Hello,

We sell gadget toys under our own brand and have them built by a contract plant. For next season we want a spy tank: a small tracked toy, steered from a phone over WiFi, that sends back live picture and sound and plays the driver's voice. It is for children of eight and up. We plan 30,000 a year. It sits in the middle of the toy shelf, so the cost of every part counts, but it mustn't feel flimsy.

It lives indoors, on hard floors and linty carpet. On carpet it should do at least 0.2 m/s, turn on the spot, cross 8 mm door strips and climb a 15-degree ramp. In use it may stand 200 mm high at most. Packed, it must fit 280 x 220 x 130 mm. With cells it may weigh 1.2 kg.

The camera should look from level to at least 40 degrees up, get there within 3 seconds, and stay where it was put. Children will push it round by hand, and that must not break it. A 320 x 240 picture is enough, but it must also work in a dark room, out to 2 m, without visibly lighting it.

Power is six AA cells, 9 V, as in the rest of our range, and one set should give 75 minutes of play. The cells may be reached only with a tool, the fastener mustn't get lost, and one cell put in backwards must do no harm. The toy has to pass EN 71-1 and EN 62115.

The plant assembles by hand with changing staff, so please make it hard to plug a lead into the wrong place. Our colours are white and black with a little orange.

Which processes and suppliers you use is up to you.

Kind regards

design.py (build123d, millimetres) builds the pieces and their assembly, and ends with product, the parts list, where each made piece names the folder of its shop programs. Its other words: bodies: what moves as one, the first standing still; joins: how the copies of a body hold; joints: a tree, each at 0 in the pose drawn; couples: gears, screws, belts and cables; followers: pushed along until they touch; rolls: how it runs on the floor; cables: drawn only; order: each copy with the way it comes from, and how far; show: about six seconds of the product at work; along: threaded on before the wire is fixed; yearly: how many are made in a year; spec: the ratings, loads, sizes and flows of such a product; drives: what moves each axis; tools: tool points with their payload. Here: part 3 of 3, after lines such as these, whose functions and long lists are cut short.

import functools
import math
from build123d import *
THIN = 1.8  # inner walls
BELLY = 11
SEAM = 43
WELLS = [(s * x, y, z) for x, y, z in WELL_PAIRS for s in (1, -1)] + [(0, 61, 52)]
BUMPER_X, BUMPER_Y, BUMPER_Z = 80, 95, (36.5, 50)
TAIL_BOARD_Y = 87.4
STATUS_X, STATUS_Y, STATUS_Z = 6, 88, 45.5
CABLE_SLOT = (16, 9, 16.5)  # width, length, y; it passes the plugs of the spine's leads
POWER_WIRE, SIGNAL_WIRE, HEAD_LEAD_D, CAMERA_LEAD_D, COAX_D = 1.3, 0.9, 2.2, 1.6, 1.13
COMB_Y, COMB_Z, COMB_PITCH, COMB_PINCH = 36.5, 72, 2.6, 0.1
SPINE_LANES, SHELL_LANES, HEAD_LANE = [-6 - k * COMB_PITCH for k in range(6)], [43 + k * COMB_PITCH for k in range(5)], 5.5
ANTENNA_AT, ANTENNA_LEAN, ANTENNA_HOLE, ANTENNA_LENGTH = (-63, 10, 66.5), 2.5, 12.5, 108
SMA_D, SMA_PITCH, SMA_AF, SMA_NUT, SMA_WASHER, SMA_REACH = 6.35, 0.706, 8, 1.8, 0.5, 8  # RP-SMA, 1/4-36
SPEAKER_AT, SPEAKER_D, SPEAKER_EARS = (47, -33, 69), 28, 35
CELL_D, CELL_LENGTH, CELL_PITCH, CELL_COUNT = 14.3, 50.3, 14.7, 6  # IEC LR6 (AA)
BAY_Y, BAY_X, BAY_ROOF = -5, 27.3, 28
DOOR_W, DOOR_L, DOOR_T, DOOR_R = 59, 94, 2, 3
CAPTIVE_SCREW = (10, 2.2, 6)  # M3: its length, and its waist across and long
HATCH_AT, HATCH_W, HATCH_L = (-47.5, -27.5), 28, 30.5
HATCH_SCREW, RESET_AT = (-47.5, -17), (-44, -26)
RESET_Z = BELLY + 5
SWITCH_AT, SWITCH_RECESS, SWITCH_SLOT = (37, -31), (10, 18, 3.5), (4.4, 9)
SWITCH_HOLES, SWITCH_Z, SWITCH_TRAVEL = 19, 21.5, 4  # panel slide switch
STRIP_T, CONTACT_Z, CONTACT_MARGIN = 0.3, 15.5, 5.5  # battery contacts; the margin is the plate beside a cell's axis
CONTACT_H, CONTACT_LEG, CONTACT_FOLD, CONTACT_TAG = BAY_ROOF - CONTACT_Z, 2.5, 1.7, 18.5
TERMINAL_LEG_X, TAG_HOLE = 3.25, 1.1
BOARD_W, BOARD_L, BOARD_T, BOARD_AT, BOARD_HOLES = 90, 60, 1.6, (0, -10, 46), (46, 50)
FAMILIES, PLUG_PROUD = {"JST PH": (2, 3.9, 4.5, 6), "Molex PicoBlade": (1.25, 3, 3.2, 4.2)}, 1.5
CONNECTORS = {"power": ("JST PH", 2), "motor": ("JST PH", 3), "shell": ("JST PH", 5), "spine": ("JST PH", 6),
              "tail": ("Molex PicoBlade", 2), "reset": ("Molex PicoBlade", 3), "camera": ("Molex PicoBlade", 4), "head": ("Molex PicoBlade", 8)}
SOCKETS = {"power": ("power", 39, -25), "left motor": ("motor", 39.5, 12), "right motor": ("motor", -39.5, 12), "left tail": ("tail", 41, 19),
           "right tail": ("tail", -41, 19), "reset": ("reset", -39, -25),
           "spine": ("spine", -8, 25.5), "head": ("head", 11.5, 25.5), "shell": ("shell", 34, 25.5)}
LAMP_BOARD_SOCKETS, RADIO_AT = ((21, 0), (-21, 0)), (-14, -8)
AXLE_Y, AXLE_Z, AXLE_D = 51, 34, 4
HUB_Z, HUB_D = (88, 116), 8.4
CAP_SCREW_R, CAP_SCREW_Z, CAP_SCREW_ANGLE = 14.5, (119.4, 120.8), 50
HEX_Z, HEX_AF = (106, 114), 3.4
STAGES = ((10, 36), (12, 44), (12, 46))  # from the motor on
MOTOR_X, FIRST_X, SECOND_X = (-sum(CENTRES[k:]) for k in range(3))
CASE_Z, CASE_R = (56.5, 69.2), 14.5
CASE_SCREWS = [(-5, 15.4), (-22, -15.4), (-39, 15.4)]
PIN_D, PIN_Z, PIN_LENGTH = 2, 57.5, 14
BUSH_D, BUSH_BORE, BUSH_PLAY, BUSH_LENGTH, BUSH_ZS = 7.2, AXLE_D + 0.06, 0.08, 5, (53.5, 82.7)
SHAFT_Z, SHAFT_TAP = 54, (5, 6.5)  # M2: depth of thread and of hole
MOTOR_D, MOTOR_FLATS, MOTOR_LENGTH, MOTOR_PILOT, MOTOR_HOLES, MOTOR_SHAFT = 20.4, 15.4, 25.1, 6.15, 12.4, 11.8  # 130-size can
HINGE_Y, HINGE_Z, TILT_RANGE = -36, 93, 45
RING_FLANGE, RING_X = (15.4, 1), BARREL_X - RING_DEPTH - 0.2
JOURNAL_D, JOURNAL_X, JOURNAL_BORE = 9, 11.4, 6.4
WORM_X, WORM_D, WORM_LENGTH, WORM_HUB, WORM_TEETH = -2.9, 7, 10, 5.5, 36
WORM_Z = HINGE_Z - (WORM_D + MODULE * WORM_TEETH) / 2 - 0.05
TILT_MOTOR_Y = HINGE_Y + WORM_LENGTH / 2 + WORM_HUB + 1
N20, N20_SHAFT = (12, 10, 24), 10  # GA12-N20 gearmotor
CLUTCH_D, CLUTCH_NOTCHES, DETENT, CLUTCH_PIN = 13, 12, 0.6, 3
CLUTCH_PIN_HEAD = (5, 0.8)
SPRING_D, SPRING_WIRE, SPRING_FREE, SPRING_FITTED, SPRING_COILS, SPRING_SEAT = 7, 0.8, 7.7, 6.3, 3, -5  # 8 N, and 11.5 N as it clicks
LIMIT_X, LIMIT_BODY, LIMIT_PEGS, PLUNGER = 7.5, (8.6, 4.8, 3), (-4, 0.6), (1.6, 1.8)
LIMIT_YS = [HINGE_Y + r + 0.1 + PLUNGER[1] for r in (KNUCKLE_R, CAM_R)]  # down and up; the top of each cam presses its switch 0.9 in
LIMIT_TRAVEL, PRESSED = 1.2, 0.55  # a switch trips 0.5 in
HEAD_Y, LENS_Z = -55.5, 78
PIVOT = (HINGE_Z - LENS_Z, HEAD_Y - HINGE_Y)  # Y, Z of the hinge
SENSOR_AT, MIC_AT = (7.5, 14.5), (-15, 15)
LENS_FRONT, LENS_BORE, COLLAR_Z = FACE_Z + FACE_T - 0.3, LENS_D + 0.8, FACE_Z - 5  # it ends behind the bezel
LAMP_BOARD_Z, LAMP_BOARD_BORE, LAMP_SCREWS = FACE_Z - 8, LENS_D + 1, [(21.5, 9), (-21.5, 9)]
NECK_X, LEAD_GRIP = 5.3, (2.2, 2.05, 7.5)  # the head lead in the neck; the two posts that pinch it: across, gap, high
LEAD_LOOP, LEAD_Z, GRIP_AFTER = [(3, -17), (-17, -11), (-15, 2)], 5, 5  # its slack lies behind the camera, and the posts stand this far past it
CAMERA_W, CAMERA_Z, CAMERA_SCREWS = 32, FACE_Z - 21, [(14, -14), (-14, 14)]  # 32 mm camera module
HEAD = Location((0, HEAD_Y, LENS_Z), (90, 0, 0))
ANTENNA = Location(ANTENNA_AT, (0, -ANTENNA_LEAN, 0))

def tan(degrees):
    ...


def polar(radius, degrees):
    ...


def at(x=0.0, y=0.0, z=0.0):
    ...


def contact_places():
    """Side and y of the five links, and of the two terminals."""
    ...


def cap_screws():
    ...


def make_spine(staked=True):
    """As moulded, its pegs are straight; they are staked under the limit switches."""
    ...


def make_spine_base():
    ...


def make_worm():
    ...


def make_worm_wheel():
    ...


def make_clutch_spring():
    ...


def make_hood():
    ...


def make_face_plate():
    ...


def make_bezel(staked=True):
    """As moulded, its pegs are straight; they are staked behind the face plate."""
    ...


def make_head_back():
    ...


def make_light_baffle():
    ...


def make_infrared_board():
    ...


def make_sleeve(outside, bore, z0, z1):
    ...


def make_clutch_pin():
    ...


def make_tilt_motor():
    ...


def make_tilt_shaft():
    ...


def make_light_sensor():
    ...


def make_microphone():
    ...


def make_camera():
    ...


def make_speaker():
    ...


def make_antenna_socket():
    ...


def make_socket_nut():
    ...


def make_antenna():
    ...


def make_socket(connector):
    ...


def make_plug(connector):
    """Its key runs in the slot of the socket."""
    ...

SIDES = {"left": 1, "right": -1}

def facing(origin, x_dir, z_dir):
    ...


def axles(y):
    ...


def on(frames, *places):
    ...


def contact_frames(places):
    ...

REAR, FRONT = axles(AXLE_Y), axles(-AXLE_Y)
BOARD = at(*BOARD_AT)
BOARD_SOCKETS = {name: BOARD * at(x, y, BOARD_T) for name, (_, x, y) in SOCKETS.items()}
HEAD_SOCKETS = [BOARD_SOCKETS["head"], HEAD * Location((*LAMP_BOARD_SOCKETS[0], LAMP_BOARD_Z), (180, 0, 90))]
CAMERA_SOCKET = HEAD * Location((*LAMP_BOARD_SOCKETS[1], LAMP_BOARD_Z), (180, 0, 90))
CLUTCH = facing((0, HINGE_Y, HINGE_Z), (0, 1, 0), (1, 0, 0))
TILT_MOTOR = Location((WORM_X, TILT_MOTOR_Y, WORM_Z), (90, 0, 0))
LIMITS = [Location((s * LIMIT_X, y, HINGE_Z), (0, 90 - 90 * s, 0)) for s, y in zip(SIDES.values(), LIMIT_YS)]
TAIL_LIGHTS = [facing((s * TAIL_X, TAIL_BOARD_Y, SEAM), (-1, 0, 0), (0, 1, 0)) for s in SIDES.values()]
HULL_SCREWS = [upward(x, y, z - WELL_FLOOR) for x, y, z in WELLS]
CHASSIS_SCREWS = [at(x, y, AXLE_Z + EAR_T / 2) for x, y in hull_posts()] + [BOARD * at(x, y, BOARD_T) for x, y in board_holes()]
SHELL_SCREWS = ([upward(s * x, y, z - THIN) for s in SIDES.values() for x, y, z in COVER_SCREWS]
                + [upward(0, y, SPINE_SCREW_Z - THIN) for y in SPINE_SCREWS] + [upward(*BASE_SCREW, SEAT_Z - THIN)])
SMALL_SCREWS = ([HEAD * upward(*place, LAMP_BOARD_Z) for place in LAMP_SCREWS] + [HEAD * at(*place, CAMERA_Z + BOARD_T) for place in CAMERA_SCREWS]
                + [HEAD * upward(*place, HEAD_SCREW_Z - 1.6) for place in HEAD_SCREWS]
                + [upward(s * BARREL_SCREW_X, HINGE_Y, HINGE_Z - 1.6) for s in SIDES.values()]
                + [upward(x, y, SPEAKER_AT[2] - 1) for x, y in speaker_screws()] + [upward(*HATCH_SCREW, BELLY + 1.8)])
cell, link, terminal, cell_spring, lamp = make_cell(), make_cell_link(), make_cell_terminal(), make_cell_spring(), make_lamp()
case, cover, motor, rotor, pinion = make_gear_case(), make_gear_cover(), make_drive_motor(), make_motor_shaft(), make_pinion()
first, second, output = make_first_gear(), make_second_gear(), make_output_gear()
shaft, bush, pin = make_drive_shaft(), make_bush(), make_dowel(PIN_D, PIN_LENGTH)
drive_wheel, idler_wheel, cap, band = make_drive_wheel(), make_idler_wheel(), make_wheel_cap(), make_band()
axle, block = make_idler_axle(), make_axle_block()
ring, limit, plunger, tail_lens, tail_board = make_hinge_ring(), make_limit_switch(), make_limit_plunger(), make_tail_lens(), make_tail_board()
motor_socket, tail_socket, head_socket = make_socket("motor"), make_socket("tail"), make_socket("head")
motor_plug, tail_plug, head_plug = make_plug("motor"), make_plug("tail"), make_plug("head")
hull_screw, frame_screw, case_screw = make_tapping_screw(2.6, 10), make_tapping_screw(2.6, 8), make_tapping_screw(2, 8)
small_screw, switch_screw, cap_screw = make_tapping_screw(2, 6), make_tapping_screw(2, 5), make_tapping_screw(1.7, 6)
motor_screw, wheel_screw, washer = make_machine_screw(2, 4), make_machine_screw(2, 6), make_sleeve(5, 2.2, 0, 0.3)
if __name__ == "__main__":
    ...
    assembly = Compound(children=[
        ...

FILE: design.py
        BOARD_SOCKETS["reset"] * make_plug("reset"),  # Reset plug-1
        BOARD_SOCKETS["spine"] * make_socket("spine"),  # Spine socket-1
        BOARD_SOCKETS["spine"] * make_plug("spine"),  # Spine plug-1
        BOARD_SOCKETS["shell"] * make_socket("shell"),  # Shell socket-1
        BOARD_SOCKETS["shell"] * make_plug("shell"),  # Shell plug-1
        *[place * head_socket for place in HEAD_SOCKETS],  # Head socket
        *[place * head_plug for place in HEAD_SOCKETS],  # Head plug
        *[place * tail_board for place in TAIL_LIGHTS],  # Tail board
        *[place * tail_lens for place in on(TAIL_LIGHTS, at(z=BUMPER_Y - 3.6 - TAIL_BOARD_Y))],  # Tail lens
        *[at(s * STATUS_X, STATUS_Y, STATUS_Z) * lamp for s in SIDES.values()],  # Status lamp
        at(*SPEAKER_AT) * make_speaker(),  # Speaker-1
        ANTENNA * make_antenna_socket(),  # Antenna socket-1
        ANTENNA * make_sleeve(10.2, SMA_D + 0.15, 0, SMA_WASHER),  # Socket washer-1
        ANTENNA * at(z=SMA_WASHER) * make_socket_nut(),  # Socket nut-1
        ANTENNA * at(z=SMA_WASHER + SMA_NUT) * make_antenna(),  # Antenna-1
        *[place * case for place in REAR],  # Gear case
        *[place * cover for place in REAR],  # Gear cover
        *[place * motor for place in on(REAR, at(MOTOR_X, 0, CASE_Z[0]))],  # Drive motor
        *[place * rotor for place in on(REAR, at(MOTOR_X, 0, CASE_Z[0]))],  # Motor shaft
        *[place * pinion for place in on(REAR, at(MOTOR_X))],  # Pinion
        *[place * first for place in on(REAR, at(FIRST_X))],  # First gear
        *[place * second for place in on(REAR, at(SECOND_X))],  # Second gear
        *[place * output for place in REAR],  # Output gear
        *[place * shaft for place in REAR],  # Drive shaft
        *[place * pin for place in on(REAR, at(FIRST_X, 0, PIN_Z), at(SECOND_X, 0, PIN_Z))],  # Gear pin
        *[place * bush for place in on(REAR, *(at(z=z) for z in BUSH_ZS))],  # Bush
        *[place * drive_wheel for place in REAR],  # Drive wheel
        *[place * idler_wheel for place in FRONT],  # Idler wheel
        *[place * axle for place in FRONT],  # Idler axle
        *[place * block for place in FRONT],  # Axle block
        *[place * cap for place in REAR + FRONT],  # Wheel cap
        *[place * band for place in axles(0)],  # Band
        at() * make_spine(),  # Spine-1
        at() * make_spine_base(),  # Spine base-1
        *[facing((s * RING_X, HINGE_Y, HINGE_Z), (0, 1, 0), (s, 0, 0)) * ring for s in SIDES.values()],  # Hinge ring
        TILT_MOTOR * make_tilt_motor(),  # Tilt motor-1
        TILT_MOTOR * make_tilt_shaft(),  # Tilt shaft-1
        TILT_MOTOR * at(z=TILT_MOTOR_Y - HINGE_Y) * make_worm(),  # Worm-1
        CLUTCH * make_worm_wheel(),  # Worm wheel-1
        CLUTCH * at(z=SPRING_SEAT) * make_clutch_spring(),  # Clutch spring-1
        CLUTCH * at(z=CLUTCH_PIN_HEAD[1] - JOURNAL_X) * make_clutch_pin(),  # Clutch pin-1
        *[place * limit for place in LIMITS],  # Limit switch
        *[place * at(y=y) * plunger for place, y in zip(LIMITS, (PRESSED, 0))],  # Limit plunger
        HEAD * make_hood(),  # Hood-1
        HEAD * make_head_back(),  # Head back-1
        HEAD * make_face_plate(),  # Face plate-1
        HEAD * make_bezel(),  # Bezel-1
        HEAD * at(z=LAMP_BOARD_Z) * make_infrared_board(),  # Infrared board-1
        HEAD * at(z=LAMP_BOARD_Z + BOARD_T) * make_light_baffle(),  # Light baffle-1
        HEAD * at(*SENSOR_AT, LAMP_BOARD_Z + BOARD_T) * make_light_sensor(),  # Light sensor-1
        HEAD * at(*MIC_AT, LAMP_BOARD_Z + BOARD_T) * make_microphone(),  # Microphone-1
        HEAD * at(z=CAMERA_Z) * make_camera(),  # Camera-1
        CAMERA_SOCKET * make_socket("camera"),  # Camera socket-1
        CAMERA_SOCKET * make_plug("camera"),  # Camera plug-1
        *[place * hull_screw for place in HULL_SCREWS],  # Hull screw
        *[place * frame_screw for place in CHASSIS_SCREWS + SHELL_SCREWS],  # Frame screw
        *[place * case_screw for place in on(REAR, *(at(x, y, CASE_Z[1] + THIN) for x, y in CASE_SCREWS))],  # Case screw
        *[place * small_screw for place in SMALL_SCREWS],  # Small screw
        *[at(SWITCH_AT[0], SWITCH_AT[1] + way * SWITCH_HOLES / 2, SWITCH_Z + 0.5) * switch_screw for way in (1, -1)],  # Switch screw
        *[place * cap_screw for place in on(REAR + FRONT, *(at(x, y, CAP_SCREW_Z[1]) for x, y in cap_screws()))],  # Cap screw
        *[place * motor_screw for place in on(REAR, *(at(MOTOR_X + way * MOTOR_HOLES / 2, 0, CASE_Z[0] + THIN) for way in (1, -1)))],  # Motor screw
        *[place * washer for place in on(REAR, at(z=HUB_Z[1]))],  # Wheel washer
        *[place * wheel_screw for place in on(REAR, at(z=HUB_Z[1] + 0.3))],  # Wheel screw
    ])


# ---------------------------------------------------------------- the product

UP, DOWN, AHEAD, ASTERN = [0, 0, 1], [0, 0, -1], [0, -1, 0], [0, 1, 0]
WHITE, BLACK, ORANGE = "#f2f0ee plastic", "#121214 plastic", "#e8501c plastic"


def copies(name, first, last=None):
    return [f"{name}-{k}" for k in range(first, (last or first) + 1)]


def made(name, material, finish, **more):
    return {name: {"folder": name.lower().replace(" ", "_"), "material": material, "finish": finish, **more}}


def bought(name, what, finish=None, grams=None, **more):
    return {name: {"bought": what, **({"finish": finish, "grams": grams} if finish else {}), **more}}


def connector_piece(connector, half):
    return half.title() if connector == "power" else f"{connector.title()} {half}"


def thread(male, d, pitch, start, end):
    return {"male": male, "d": d, "pitch": pitch, "from": list(start), "to": list(end)}


def put(names, way=None, travel=20, **more):
    return {"put": [names] if isinstance(names, str) else names, **({"from": way, "travel": travel} if way else {}), **more}


DRIVE_MOTOR = "130-size brushed DC motor 6 V 2.8 W, 4800 rpm, 0.46 A stalled, knurled shaft, 100 nF across it"
GEARMOTOR = "GA12-N20 geared DC motor 6 V 1.2 W, 100:1, 150 rpm"
SLIDE_SWITCH = "panel slide switch, single pole, 30 V 3 A, holes 19 apart"
LIMIT_SWITCH = "subminiature plunger limit switch 30 V 0.1 A, 1.2 mm travel, trips at 0.5 mm"
pieces = {
    **made("Hull", "ABS", WHITE), **made("Shell", "ABS", WHITE), **made("Left hump cover", "ABS", WHITE), **made("Right hump cover", "ABS", WHITE),
    **made("Battery door", "ABS", WHITE), **made("Hatch", "ABS", WHITE), **made("Tail lens", "PC", "#c8401e plastic"),
    **made("Cell link", "steel DC01", "nickel", set=True), **made("Cell terminal", "steel DC01", "nickel", set=True),
    **made("Cell spring", "spring steel", "nickel"),
    **made("Gear case", "ABS", BLACK), **made("Gear cover", "ABS", BLACK), **made("Axle block", "ABS", BLACK), **made("Pinion", "brass C360", "brass"),
    **made("First gear", "acetal (POM)", "white plastic"), **made("Second gear", "PA6", "#e6dcc0 plastic"),
    **made("Output gear", "acetal (POM)", "white plastic"),
    **made("Drive shaft", "cold-heading steel C10C", "zinc steel"), **made("Idler axle", "cold-heading steel C10C", "zinc steel"),
    **made("Bush", "sintered bronze", "bronze"), **made("Drive wheel", "ABS", BLACK), **made("Idler wheel", "acetal (POM)", BLACK),
    **made("Wheel cap", "ABS", BLACK), **made("Band", "rubber NR", "black rubber"),
    **made("Spine", "ABS", BLACK, set=True), **made("Spine base", "ABS", BLACK), **made("Hinge ring", "ABS", ORANGE),
    **made("Worm", "PA6", "#e6dcc0 plastic"), **made("Worm wheel", "acetal (POM)", "white plastic"), **made("Clutch spring", "spring steel", "steel"),
    **made("Hood", "ABS", BLACK), **made("Head back", "ABS", BLACK), **made("Bezel", "ABS", ORANGE, set=True), **made("Light baffle", "foam", "black foam"),
    **made("Face plate", "PC", "#0c0a0a plastic"),  # a black grade that passes infrared
    **made("Main board", "FR4", "green"), **made("Infrared board", "FR4", "green"), **made("Tail board", "FR4", "green"),
    **bought("Drive motor", DRIVE_MOTOR, "zinc steel", 23,
             threads=[thread(False, 2, 0.4, (x, 0, 0), (x, 0, -3.5)) for x in (MOTOR_HOLES / 2, -MOTOR_HOLES / 2)]),
    **bought("Motor shaft", DRIVE_MOTOR, "steel", 1), **bought("Tilt motor", GEARMOTOR, "zinc steel", 9), **bought("Tilt shaft", GEARMOTOR, "steel", 1),
    **bought("Power switch", SLIDE_SWITCH, "zinc steel", 2), **bought("Switch knob", SLIDE_SWITCH, BLACK, 0.2),
    **bought("Limit switch", LIMIT_SWITCH, BLACK, 0.3), **bought("Limit plunger", LIMIT_SWITCH, "red plastic", 0.01),
    **bought("Reset button", "tact switch 6 x 6 x 5, 12 V 50 mA", BLACK, 0.3),
    **bought("Camera", "USB camera module 32 x 32, 0.3 megapixel, M12 lens with a 14 mm ring, 5 V 0.6 W", BLACK, 8),
    **bought("Light sensor", "5 mm phototransistor light sensor on a spacer", "clear", 0.3),
    **bought("Microphone", "6 mm electret microphone in its rubber boot", BLACK, 0.4),
    **bought("Speaker", "28 mm speaker with ears, 8 ohm 1 W", "zinc steel", 7), **bought("Status lamp", "LED 3", "clear", 0.1),
    **bought("Antenna", "2.4 GHz whip antenna 108 mm, RP-SMA", "#19191c plastic", 9, threads=[thread(False, SMA_D, SMA_PITCH, (0, 0, 0), (0, 0, 6))]),

    **bought("Antenna socket", "RP-SMA bulkhead socket with U.FL lead", "brass", 3, threads=[thread(True, SMA_D, SMA_PITCH, (0, 0, -1), (0, 0, SMA_REACH))]),
    **bought("Socket nut", "1/4-36 SMA nut", "brass", 0.4, threads=[thread(False, SMA_D, SMA_PITCH, (0, 0, 0), (0, 0, SMA_NUT))]),
    **bought("Socket washer", "1/4 inch toothed lock washer of the SMA socket", "brass", 0.2),
    **bought("Cell", "CELL AA", "zinc steel", 23), **bought("Gear pin", f"ISO2338 {PIN_D}x{PIN_LENGTH}"),
    **bought("Clutch pin", f"flat head steel pin {CLUTCH_PIN} x {PIN_LENGTH}, knurled under its head", "steel", 0.9),
    **bought("Hull screw", "TAPPING 2.6x10"), **bought("Frame screw", "TAPPING 2.6x8"), **bought("Case screw", "TAPPING 2x8"),
    **bought("Small screw", "TAPPING 2x6"), **bought("Switch screw", "TAPPING 2x5"),
    **bought("Cap screw", "TAPPING 1.7x6", finish="blackened steel", grams=0.15),
    # Motor and wheel screws are bought with a nylon locking patch, which their standard names leave out
    **bought("Motor screw", "ISO7045 M2x4"), **bought("Wheel screw", "ISO7045 M2x6"), **bought("Wheel washer", "ISO7089 M2"),
    **bought("Door screw", "captive pan head screw M3 x 10 with a waisted shank", "zinc steel", 0.7,
             threads=[thread(True, 3, 0.5, (0, 0, -CAPTIVE_SCREW[2]), (0, 0, -CAPTIVE_SCREW[0]))]),
    **bought("Retaining washer", "push-on nylon retaining washer for M3", BLACK, 0.01, flexible=True), **bought("Door insert", "INSERT M3x4"),
}
for connector, (family, poles) in CONNECTORS.items():
    amps, colour, grams = (2, "white plastic", 0.07) if family == "JST PH" else (1, "#e6dcc0 plastic", 0.02)
    for half in ("socket", "plug"):
        pieces |= bought(connector_piece(connector, half), f"{family} {half}, {poles} poles, {amps} A", colour, round(grams * poles, 2))
pieces["Drive shaft"]["threads"] = [thread(False, 2, 0.4, (0, 0, HEX_Z[1]), (0, 0, HEX_Z[1] - SHAFT_TAP[0]))]

RATIO = math.prod(wheel / pinion for pinion, wheel in STAGES)
bodies = {"hull": ["Hull-1"],
          "head": ["Hood-1", "Head back-1", "Face plate-1", "Bezel-1", "Infrared board-1", "Light baffle-1", "Light sensor-1", "Microphone-1", "Camera-1",
                   "Camera socket-1", "Camera plug-1", "Head socket-2", "Head plug-2", "Worm wheel-1", "Clutch spring-1", "Clutch pin-1",
                   *copies("Small screw", 1, 8)],
          "worm": ["Worm-1", "Tilt shaft-1"], "switch knob": ["Switch knob-1"], "down plunger": ["Limit plunger-1"], "up plunger": ["Limit plunger-2"]}
joints = [{"name": "tilt", "type": "hinge", "on": "hull", "moves": "head", "at": [0, HINGE_Y, HINGE_Z], "axis": [-1, 0, 0], "range": [0, TILT_RANGE]},
          {"name": "worm", "type": "hinge", "on": "hull", "moves": "worm", "at": [WORM_X, HINGE_Y, WORM_Z], "axis": AHEAD},
          {"name": "power", "type": "slide", "on": "hull", "moves": "switch knob", "at": [*SWITCH_AT, SWITCH_Z], "axis": ASTERN, "range": [0, SWITCH_TRAVEL]},
          *({"name": f"{end} limit", "type": "slide", "on": "hull", "moves": f"{end} plunger", "at": [s * LIMIT_X, y, HINGE_Z], "axis": ASTERN,
             "range": [-pressed, LIMIT_TRAVEL - pressed]} for end, s, y, pressed in zip(("down", "up"), (1, -1), LIMIT_YS, (PRESSED, 0)))]
couples = [{"follows": "worm", "drive": "tilt", "ratio": -WORM_TEETH, "between": ["Worm-1", "Worm wheel-1"]}]
drives = [{"joint": "tilt", "by": ["Tilt motor-1", "Tilt shaft-1"], "rated": 0.05, "peak": 0.09, "speed": 25}]  # the clutch sets its peak
SPRUNG_PLATES = copies("Cell link", 1, 5) + ["Cell terminal-2"]
HULL_PLUGS, SHELL_PLUGS = ["Plug-1", *copies("Motor plug", 1, 2), *copies("Tail plug", 1, 2), "Reset plug-1"], ["Spine plug-1", "Head plug-1", "Shell plug-1"]
HEAD_PLUGS = ["Head plug-2", "Camera plug-1"]
SOCKET_OF = {plug: plug.replace("plug", "socket").replace("Plug", "Socket") for plug in HULL_PLUGS + SHELL_PLUGS + HEAD_PLUGS}
MAIN_SOCKETS = [SOCKET_OF[plug] for plug in HULL_PLUGS + SHELL_PLUGS]
joins = [["Door insert-1", "Hull-1", "press"], ["Reset button-1", "Hull-1", "glue"], ["Bezel-1", "Face plate-1", "stake"], ["Worm-1", "Tilt shaft-1", "press"],
         ["Clutch pin-1", "Head back-1", "press"], *([name, "Hull-1", "stake"] for name in SPRUNG_PLATES + ["Cell terminal-1"]),
         *([f"Cell spring-{k}", plate, "solder"] for k, plate in enumerate(SPRUNG_PLATES, 1)),
         *([name, "Shell-1", "glue"] for name in copies("Status lamp", 1, 2)), *(["Spine-1", name, "stake"] for name in copies("Limit switch", 1, 2)),
         *([name, "Main board-1", "solder"] for name in MAIN_SOCKETS),
         *([name, "Infrared board-1", "solder"] for name in ("Head socket-2", "Camera socket-1", "Light sensor-1", "Microphone-1")),
         *([plug, socket, "press"] for plug, socket in SOCKET_OF.items())]
running_gear, wheels_on = [], []
for k, (side, s) in enumerate(SIDES.items(), 1):
    one = lambda name: f"{name}-{k}"
    pins, (inner_bush, outer_bush), out, inward = copies("Gear pin", 2 * k - 1, 2 * k), copies("Bush", 2 * k - 1, 2 * k), [s, 0, 0], [-s, 0, 0]
    rear_cap, front_cap = ([f"Wheel cap-{n}", *copies("Cap screw", 3 * n - 2, 3 * n)] for n in (k, k + 2))
    turning = {"drive": (AXLE_Y, [*map(one, ("Drive wheel", "Drive shaft", "Output gear", "Wheel washer", "Wheel screw")), *rear_cap]),
               "idler": (-AXLE_Y, [one("Idler wheel"), *front_cap]), "second gear": (AXLE_Y + SECOND_X, [one("Second gear")]),
               "first gear": (AXLE_Y + FIRST_X, [one("First gear")]), "rotor": (AXLE_Y + MOTOR_X, [one("Motor shaft"), one("Pinion")])}
    for name, (y, members) in turning.items():
        bodies[f"{side} {name}"] = members
        joints.append({"name": f"{side} {name}", "type": "hinge", "on": "hull", "moves": f"{side} {name}", "at": [s * CASE_Z[1], y, AXLE_Z], "axis": [1, 0, 0]})
    train = [("rotor", "Pinion"), ("first gear", "First gear"), ("second gear", "Second gear"), ("drive", "Output gear")]
    couples += [{"follows": f"{side} {fast[0]}", "drive": f"{side} {slow[0]}", "ratio": -wheel / pinion, "between": [one(fast[1]), one(slow[1])]}
                for fast, slow, (pinion, wheel) in zip(train, train[1:], STAGES)][::-1]
    couples.append({"follows": f"{side} idler", "drive": f"{side} drive", "between": [one("Idler wheel"), one("Drive wheel")], "belt": one("Band")})
    drives.append({"joint": f"{side} drive", "by": [one("Drive motor"), one("Motor shaft")], "rated": 0.027, "peak": 0.14, "speed": round(4800 * 6 / RATIO)})
    joins += [[one("Pinion"), one("Motor shaft"), "press"], [one("Output gear"), one("Drive shaft"), "press"], [one("Idler axle"), one("Axle block"), "press"]]
    running_gear += [
        {"group": f"{side} output", "steps": [put(one("Drive shaft")), put(one("Output gear"), inward)]},
        {"group": f"{side} gearbox", "steps": [
            put(one("Gear case")), put([inner_bush, *pins], out), put([one("Drive motor"), one("Motor shaft")], inward),
            put(copies("Motor screw", 2 * k - 1, 2 * k), out), put(one("Pinion"), out),
            put(one("Second gear"), out), put(one("First gear"), out), put(f"@{side} output", out), put(one("Gear cover"), out, 50), put(outer_bush, out, 35),
            put(copies("Case screw", 3 * k - 2, 3 * k), out)]},
        {"group": f"{side} idler", "steps": [put(one("Axle block")), put(one("Idler wheel"), out), put(one("Idler axle"), out, 55)]},
        put(f"@{side} gearbox", UP, 60), put(f"@{side} idler", UP, 70), put(copies("Frame screw", 4 * k - 3, 4 * k), UP)]
    wheels_on += [put(one("Drive wheel"), out, 35), put(one("Wheel washer"), out), put(one("Wheel screw"), out), put(one("Band"), out),
                  put([rear_cap[0], front_cap[0]], out), put(rear_cap[1:] + front_cap[1:], out)]


def swung_in(name, edge):
    """Door and hatch are hooked in by their tabs, and swung shut."""
    return put(name, [0, *polar(1, -17)], 60, turn={"at": [0, edge, BELLY], "axis": [-1, 0, 0], "angle": 14})


order = [
    *({"group": f"contact {k}", "steps": [put(plate), put(f"Cell spring-{k}", [(-1) ** k, 0, 0])]} for k, plate in enumerate(SPRUNG_PLATES, 1)),
    put("Hull-1"), put("Door insert-1", DOWN), put("Cell terminal-1", DOWN, 30), *(put(f"@contact {k}", DOWN, 30) for k in range(1, CELL_COUNT + 1)),
    put(["Power switch-1", "Switch knob-1"], UP, 60), put(copies("Switch screw", 1, 2), UP), put("Reset button-1", UP, 50), *running_gear,
    put(copies("Tail lens", 1, 2) + copies("Tail board", 1, 2), UP),
    {"group": "main board", "steps": [put("Main board-1"), put(MAIN_SOCKETS, UP)]},
    put("@main board", UP, 30), put(copies("Frame screw", 9, 12), UP), put(HULL_PLUGS, UP),
    {"group": "face", "steps": [put("Face plate-1"), put("Bezel-1", AHEAD)]},
    {"group": "infrared board", "steps": [put("Infrared board-1"), put(["Light sensor-1", "Microphone-1", "Light baffle-1"], AHEAD),
                                          put(["Head socket-2", "Camera socket-1"], ASTERN)]},
    {"group": "clutch", "steps": [put("Worm wheel-1"), put("Clutch spring-1", [1, 0, 0])]},
    {"group": "head back", "steps": [put("Head back-1"), put("@clutch", AHEAD, 50), put("Clutch pin-1", [-1, 0, 0]), put("Camera-1", AHEAD),
                                     put(copies("Small screw", 3, 4), AHEAD)]},
    {"group": "head", "steps": [put("Hood-1"), put("@face", AHEAD), put("@infrared board", ASTERN, 40), put(copies("Small screw", 1, 2), ASTERN),
                                put(HEAD_PLUGS, ASTERN, 30), put("@head back", ASTERN, 40),
                                put(copies("Small screw", 5, 8), ASTERN, 25)]},
    {"group": "tilt motor", "steps": [put(["Tilt motor-1", "Tilt shaft-1"]), put("Worm-1", AHEAD)]},
    {"group": "spine top", "steps": [put("Spine-1"), *(put([f"Limit switch-{k}", f"Limit plunger-{k}"], DOWN, 30) for k in (1, 2))]},
    {"group": "spine", "steps": [put("Spine base-1"), put("@tilt motor", UP), put("@head", UP, 45), put(copies("Hinge ring", 1, 2), UP),
                                 put("@spine top", UP, 40), put(copies("Small screw", 9, 10), DOWN)]},
    {"group": "shell", "steps": [put("Shell-1"), put(copies("Status lamp", 1, 2), DOWN), put("Antenna socket-1", [tan(ANTENNA_LEAN), 0, -1], 40),
                                 *(put(name, [-tan(ANTENNA_LEAN), 0, 1]) for name in ("Socket washer-1", "Socket nut-1")),
                                 put("Speaker-1", DOWN, 35), put(copies("Small screw", 11, 12), DOWN),
                                 put(["Left hump cover-1", "Right hump cover-1"], UP, 50), put(copies("Frame screw", 13, 18), DOWN),
                                 put("@spine", UP, 45), put(copies("Frame screw", 19, 21), DOWN)]},
    put(SHELL_PLUGS, UP), put("@shell", UP, 35), put(copies("Hull screw", 1, len(WELLS)), DOWN, 65), *wheels_on,
    put(copies("Cell", 1, CELL_COUNT), DOWN), put("Retaining washer-1", DOWN), swung_in("Battery door-1", BAY_Y - DOOR_L / 2), put("Door screw-1", DOWN),
    swung_in("Hatch-1", HATCH_AT[1] - HATCH_L / 2), put("Small screw-13", DOWN), put("Antenna-1", [-tan(ANTENNA_LEAN), 0, 1])]


# ---------------------------------------------------------------- cables


def cable(d, colour, *corners, in_head=0):
    """Runs straight from corner to corner, and rounds each. The first in_head of its points ride on the head."""
    points = [Vector(corner) for corner in corners]
    ways = [(b - a).normalized() for a, b in zip(points, points[1:])]
    through = [(points[0], ways[0])]
    for corner, before, after in zip(points[1:], ways, ways[1:]):
        reach = BEND_RADIUS * d * tan(before.get_angle(after) / 2)
        through += [(corner - before * reach, before), (corner + after * reach, after)]
    through.append((points[-1], ways[-1]))
    return {"d": d, "finish": f"{colour} plastic",
            "through": [["head" if k < in_head else "hull", [round(v, 2) for v in p], [round(v, 3) for v in way]] for k, (p, way) in enumerate(through)]}


def spot(frame, x, y, z):
    return (frame * at(x, y, z)).position


def plug_top(frame, connector, pole=None):
    """Where a wire enters a pole of the plug, counted from 0, or a round lead its middle."""
    family, poles = CONNECTORS[connector]
    pitch, *_, high = FAMILIES[family]
    return spot(frame, 0 if pole is None else (pole - (poles - 1) / 2) * pitch, 0, high + PLUG_PROUD)


def into(socket, pole, level):
    """The last two corners of a wire that drops from this level into a plug on the main board."""
    top = plug_top(BOARD_SOCKETS[socket], SOCKETS[socket][0], pole)
    return (top.X, top.Y, level), top


def folded(socket, pole, x, y, level):
    """The slack of a lead from the shell: it runs ahead to (x, y), turns, and comes back to its plug."""
    over, top = into(socket, pole, level)
    return (x, y, LOOP_RUN), (top.X, y, level), over, top


def leave(start, way, length):
    return start, Vector(start) + Vector(way) * length


# Rails:  9 V    six AA cells, 2 A: plus terminal, slide switch, plug "power", reverse diode, resettable fuse. The switch is the stop: it cuts every drive.
#                Suppressor D2 holds it under 11.5 V when the tank is pushed and its motors generate.
#         5 V    step-down converter U2 from 9 V, 2 A: camera, infrared lamps, speaker amplifier U7, power lamp
#         3.3 V  regulator U3 from 5 V, 0.8 A: WiFi module U1, light sensor, link lamp
#         3.3 V  low-noise regulator U8 from 5 V, 0.6 A: microphone and its stage U6, and nothing else
# Motors: left track on H-bridge U4 A, right track on U5 A, tilt on U5 B; 9 V pulsed to 6 V, 0.46 A stalled, each bridge 0.7 A and 1 A at the peak.
#         A shunt limits each track to that 0.46 A, and U1 reads it: after 2 s of stall it stops the motor for 10 s.
#         Each has a pair of AWG 24 wires and a 2 A plug. There are no brakes or encoders: the bridges short the motors, and the worm holds the head.
# Inputs: the up and down limit switches share plug "spine" with the tilt motor; the reset button has a pair of AWG 28. Camera (USB), light sensor, the
#         infrared lamps' switch and the microphone, with a return core of its own, share the 8-core head lead, which passes through the hollow journal
#         with its plug on. A coaxial lead joins U1 to the antenna socket.
# Others: the speaker on U7 and the two status lamps, on 5 V and U1, share plug "shell"; the tail boards are on U4 B, a pair each.
# Past its comb each lead from the shell has 135 mm or more, and the coaxial lead 200: they are plugged in from above while the shell stands on its tail
# behind the hull, and fold ahead over the board, clear of the screw wells. The head's two leads are plugged in while its back lies open beside the hood.
BEND_RADIUS = 3.3  # diameters
LOW_RUN, HIGH_RUN, LOOP_RUN, RISER_X = 40, 59.6, 63.2, 50  # under the main board, over its plugs, over those wires, and up past its edge
REAR_TURN, SPINE_LOOP, SHELL_LOOP, LOOP_PITCH = COMB_Y + 9.5, -24, -35, 2  # where the slack turns
plus_tag, minus_tag = (spot(frame, TERMINAL_LEG_X, CONTACT_TAG, STRIP_T / 2) for frame in contact_frames(contact_places()[1]))
fed_pin, wiper_pin = (Vector(SWITCH_AT[0], SWITCH_AT[1] + y, SWITCH_Z + 11) for y in (-4.5, 0))
cables = [
    cable(POWER_WIRE, "red", *leave(plus_tag, UP, LOW_RUN - plus_tag.Z), (-18, -44, LOW_RUN), (28, -44, LOW_RUN),
          *leave(fed_pin, UP, LOW_RUN - fed_pin.Z)[::-1]),
    cable(POWER_WIRE, "red", *leave(wiper_pin, UP, LOW_RUN - wiper_pin.Z), (RISER_X, -38, LOW_RUN), (RISER_X, -38, HIGH_RUN), *into("power", 0, HIGH_RUN)),
    cable(POWER_WIRE, "black", *leave(minus_tag, UP, LOW_RUN - minus_tag.Z), (10, -10, LOW_RUN), (RISER_X, -27, LOW_RUN), (RISER_X, -31, HIGH_RUN),
          *into("power", 1, HIGH_RUN))]
for (side, s), gearbox, light in zip(SIDES.items(), REAR, TAIL_LIGHTS):
    for pole, (way, colour) in enumerate(((s, "red"), (-s, "black"))):
        tag = spot(gearbox, MOTOR_X + way * 7.8, way * 1.7, CASE_Z[0] - MOTOR_LENGTH - 1.6)
        outside, level = tag.Y + way * 7, HIGH_RUN + 1.4 * (way > 0)
        cables += [
            cable(POWER_WIRE, colour, tag, (tag.X, outside, tag.Z), (s * RISER_X, outside, LOW_RUN),
                  (s * (RISER_X + 2), AXLE_Y + MOTOR_X + way * 3 - 8, level), *into(f"{side} motor", 2 * pole, level)),
            cable(SIGNAL_WIRE, colour, *leave(spot(light, 0, 1.8 - 3.6 * pole, 0), AHEAD, 15), (s * 46 + 2 * pole, 48, HIGH_RUN - 2),
                  *into(f"{side} tail", pole, HIGH_RUN - 2))]
for pole, (way, colour) in enumerate(((-1, "red"), (1, "black"))):
    reset_pin = Vector(RESET_AT[0] + way * 2.15, RESET_AT[1], RESET_Z + 6)
    cables.append(cable(SIGNAL_WIRE, colour, *leave(reset_pin, UP, 10), (way - RISER_X, way - 32, LOW_RUN + 3), (way - RISER_X, way - 32, HIGH_RUN + way),
                        *into("reset", 2 * pole, HIGH_RUN + way)))

# The spine's six wires: down limit, tilt motor, up limit
slot_y = CABLE_SLOT[2]
limit_wire = lambda switch, peg, x: [*leave(spot(switch, peg, LIMIT_BODY[1] + 2, 0), ASTERN, 14), (x, slot_y + 2, HINGE_Z - 1), (x, slot_y + 2, COMB_Z)]
tilt_wire = lambda tag, x: [*leave(tag, UP, 6), (x, slot_y - 2.5, tag.Z + 6), (x, slot_y - 2.5, COMB_Z)]
spine_wires = [*(("blue", limit_wire(LIMITS[0], peg, x)) for peg, x in zip(LIMIT_PEGS[::-1], (0.8, -0.8))),
               *((colour, tilt_wire(spot(TILT_MOTOR, way * 4.15, 0.75, -N20[2] - 0.9), way - 4)) for way, colour in ((1, "red"), (-1, "black"))),
               *(("yellow", limit_wire(LIMITS[1], peg, x)) for peg, x in zip(LIMIT_PEGS, (-5, -6.6)))]
for pole, ((colour, start), lane) in enumerate(zip(spine_wires, SPINE_LANES)):
    cables.append(cable(POWER_WIRE, colour, *start, (lane, COMB_Y - 6, COMB_Z), (lane, REAR_TURN, COMB_Z), (lane, REAR_TURN, LOOP_RUN),
                        *folded("spine", pole, -24 - pole * LOOP_PITCH, SPINE_LOOP - pole * LOOP_PITCH, HIGH_RUN)))

# The shell's five wires: power lamp, the lamps' common return, link lamp, and the speaker
lamp_leg = lambda x: Vector(x, STATUS_Y - 0.25, STATUS_Z - 3)
lamp_wire = lambda x, k, lane: [*leave(lamp_leg(x), AHEAD, 10), (18 - 2 * k, 58 - 2 * k, SEAM + 3), (lane, REAR_TURN + 5 - k, COMB_Z)]
speaker_wire = lambda tag, x, y, lane: [tag, (tag.X, -10, tag.Z + 1), (x, COMB_Y - 8, COMB_Z - 2), (x, y, COMB_Z - 2), (lane, y, COMB_Z)]
speaker_tags = [Vector(SPEAKER_AT) + Vector(way * 4.5, 9.5, -4.2) for way in (-1, 1)]
shell_wires = [("red", lamp_wire(STATUS_X + 1.25, 0, SHELL_LANES[0])), ("black", lamp_wire(STATUS_X - 1.25, 1, SHELL_LANES[1])),
               ("green", lamp_wire(-STATUS_X - 1.25, 2, SHELL_LANES[2])),
               ("white", speaker_wire(speaker_tags[1], 66, REAR_TURN - 1, SHELL_LANES[3])),
               ("brown", speaker_wire(speaker_tags[0], 64, REAR_TURN - 3, SHELL_LANES[4]))]
for k, ((colour, start), lane) in enumerate(zip(shell_wires, SHELL_LANES)):
    cables.append(cable(POWER_WIRE, colour, *start, (lane, COMB_Y - 6, COMB_Z), (lane + 4, 5, LOOP_RUN),
                        *folded("shell", len(shell_wires) - 1 - k, lane + 5, SHELL_LOOP - k * LOOP_PITCH, LOOP_RUN)))
cables.append(cable(SIGNAL_WIRE, "black", lamp_leg(STATUS_X - 1.25) + Vector(-0.25, 0.25), lamp_leg(1.25 - STATUS_X) + Vector(0.25, 0.25)))

PAST_X, SWERVE = 13.5, 2  # the head lead: past the cheek, and along y from the hinge's axis to each bend
in_the_head = [plug_top(HEAD_SOCKETS[1], "head"), *(spot(HEAD, x, y, LEAD_Z) for x, y in (LAMP_BOARD_SOCKETS[0], *LEAD_LOOP, (NECK_X, PIVOT[0])))]
camera_lead = [(-14.5, 0, CAMERA_Z - 1.7), (-26, 0, CAMERA_Z - 1.7), (-20, 24, 3.5), (2, 24, 3.5), (2, 24, 14.3), (-21, 22, 14.3),
               (*LAMP_BOARD_SOCKETS[1], 14.3)]
radio = spot(BOARD, RADIO_AT[0] + 6, RADIO_AT[1] + 7, BOARD_T + 4.1)
COAX_Z = radio.Z + 5
cables += [
    cable(HEAD_LEAD_D, "black", *in_the_head, (NECK_X, HINGE_Y - SWERVE, HINGE_Z), (PAST_X, HINGE_Y + SWERVE, HINGE_Z), (PAST_X, -12, HINGE_Z - 1),
          (HEAD_LANE, slot_y, HINGE_Z - 4), (HEAD_LANE, slot_y, COMB_Z), (HEAD_LANE, REAR_TURN, COMB_Z), (21, REAR_TURN, LOOP_RUN + 2),
          *folded("head", None, 27, SPINE_LOOP, LOOP_RUN - 1), in_head=2 * len(in_the_head) + 1),
    cable(CAMERA_LEAD_D, "grey", *(spot(HEAD, *corner) for corner in camera_lead), plug_top(CAMERA_SOCKET, "camera"), in_head=2 * len(camera_lead)),
    cable(COAX_D, "grey", spot(ANTENNA, 0, 0, -THIN - 7), spot(ANTENNA, 0, 0, -THIN - 11.5),
          *((x, y, COAX_Z) for x, y in ((-60, -42), (-32, -42), (-32, -8), (-20, -8), (-20, -42), (radio.X, -42))), *leave(radio, UP, COAX_Z - radio.Z)[::-1])]

product = {
    "name": "WiFi camera spy tank",
    "yearly": 30000,
    "pieces": pieces,
    "bodies": bodies,
    "joins": joins,
    "joints": joints,
    "couples": couples,
    "followers": [{"joint": f"{end} limit", "between": [f"Limit plunger-{k}", "Head back-1"], "toward": -1} for k, end in enumerate(("down", "up"), 1)],
    "drives": drives,
    "tools": [{"on": "Camera-1", "at": [0, HEAD_Y - LENS_FRONT, LENS_Z], "payload_kg": 0}],
    "rolls": {"along": AHEAD, "wheels": [[f"{side} {wheel}", f"{wheel.title()} wheel-{k}"] for k, side in enumerate(SIDES, 1) for wheel in ("drive", "idler")],
              "driven_by": "left drive"},
    "cables": cables,
    "order": order,
    "show": [{"light": True, "seconds": 0.4}, {"move": {"left drive": 360, "right drive": 360}, "seconds": 1.6}, {"move": {"tilt": TILT_RANGE}, "seconds": 1.8},
             {"move": {"left drive": 0, "right drive": 0, "tilt": 0}, "seconds": 2.2}],
    "spec": {"size": [250, 192, 177], "grams": 1000, "volts": 9, "run_hours": 1.25,
             "loads": [{"joint": drive["joint"], "newton_metres": drive["peak"]} for drive in drives]},
}
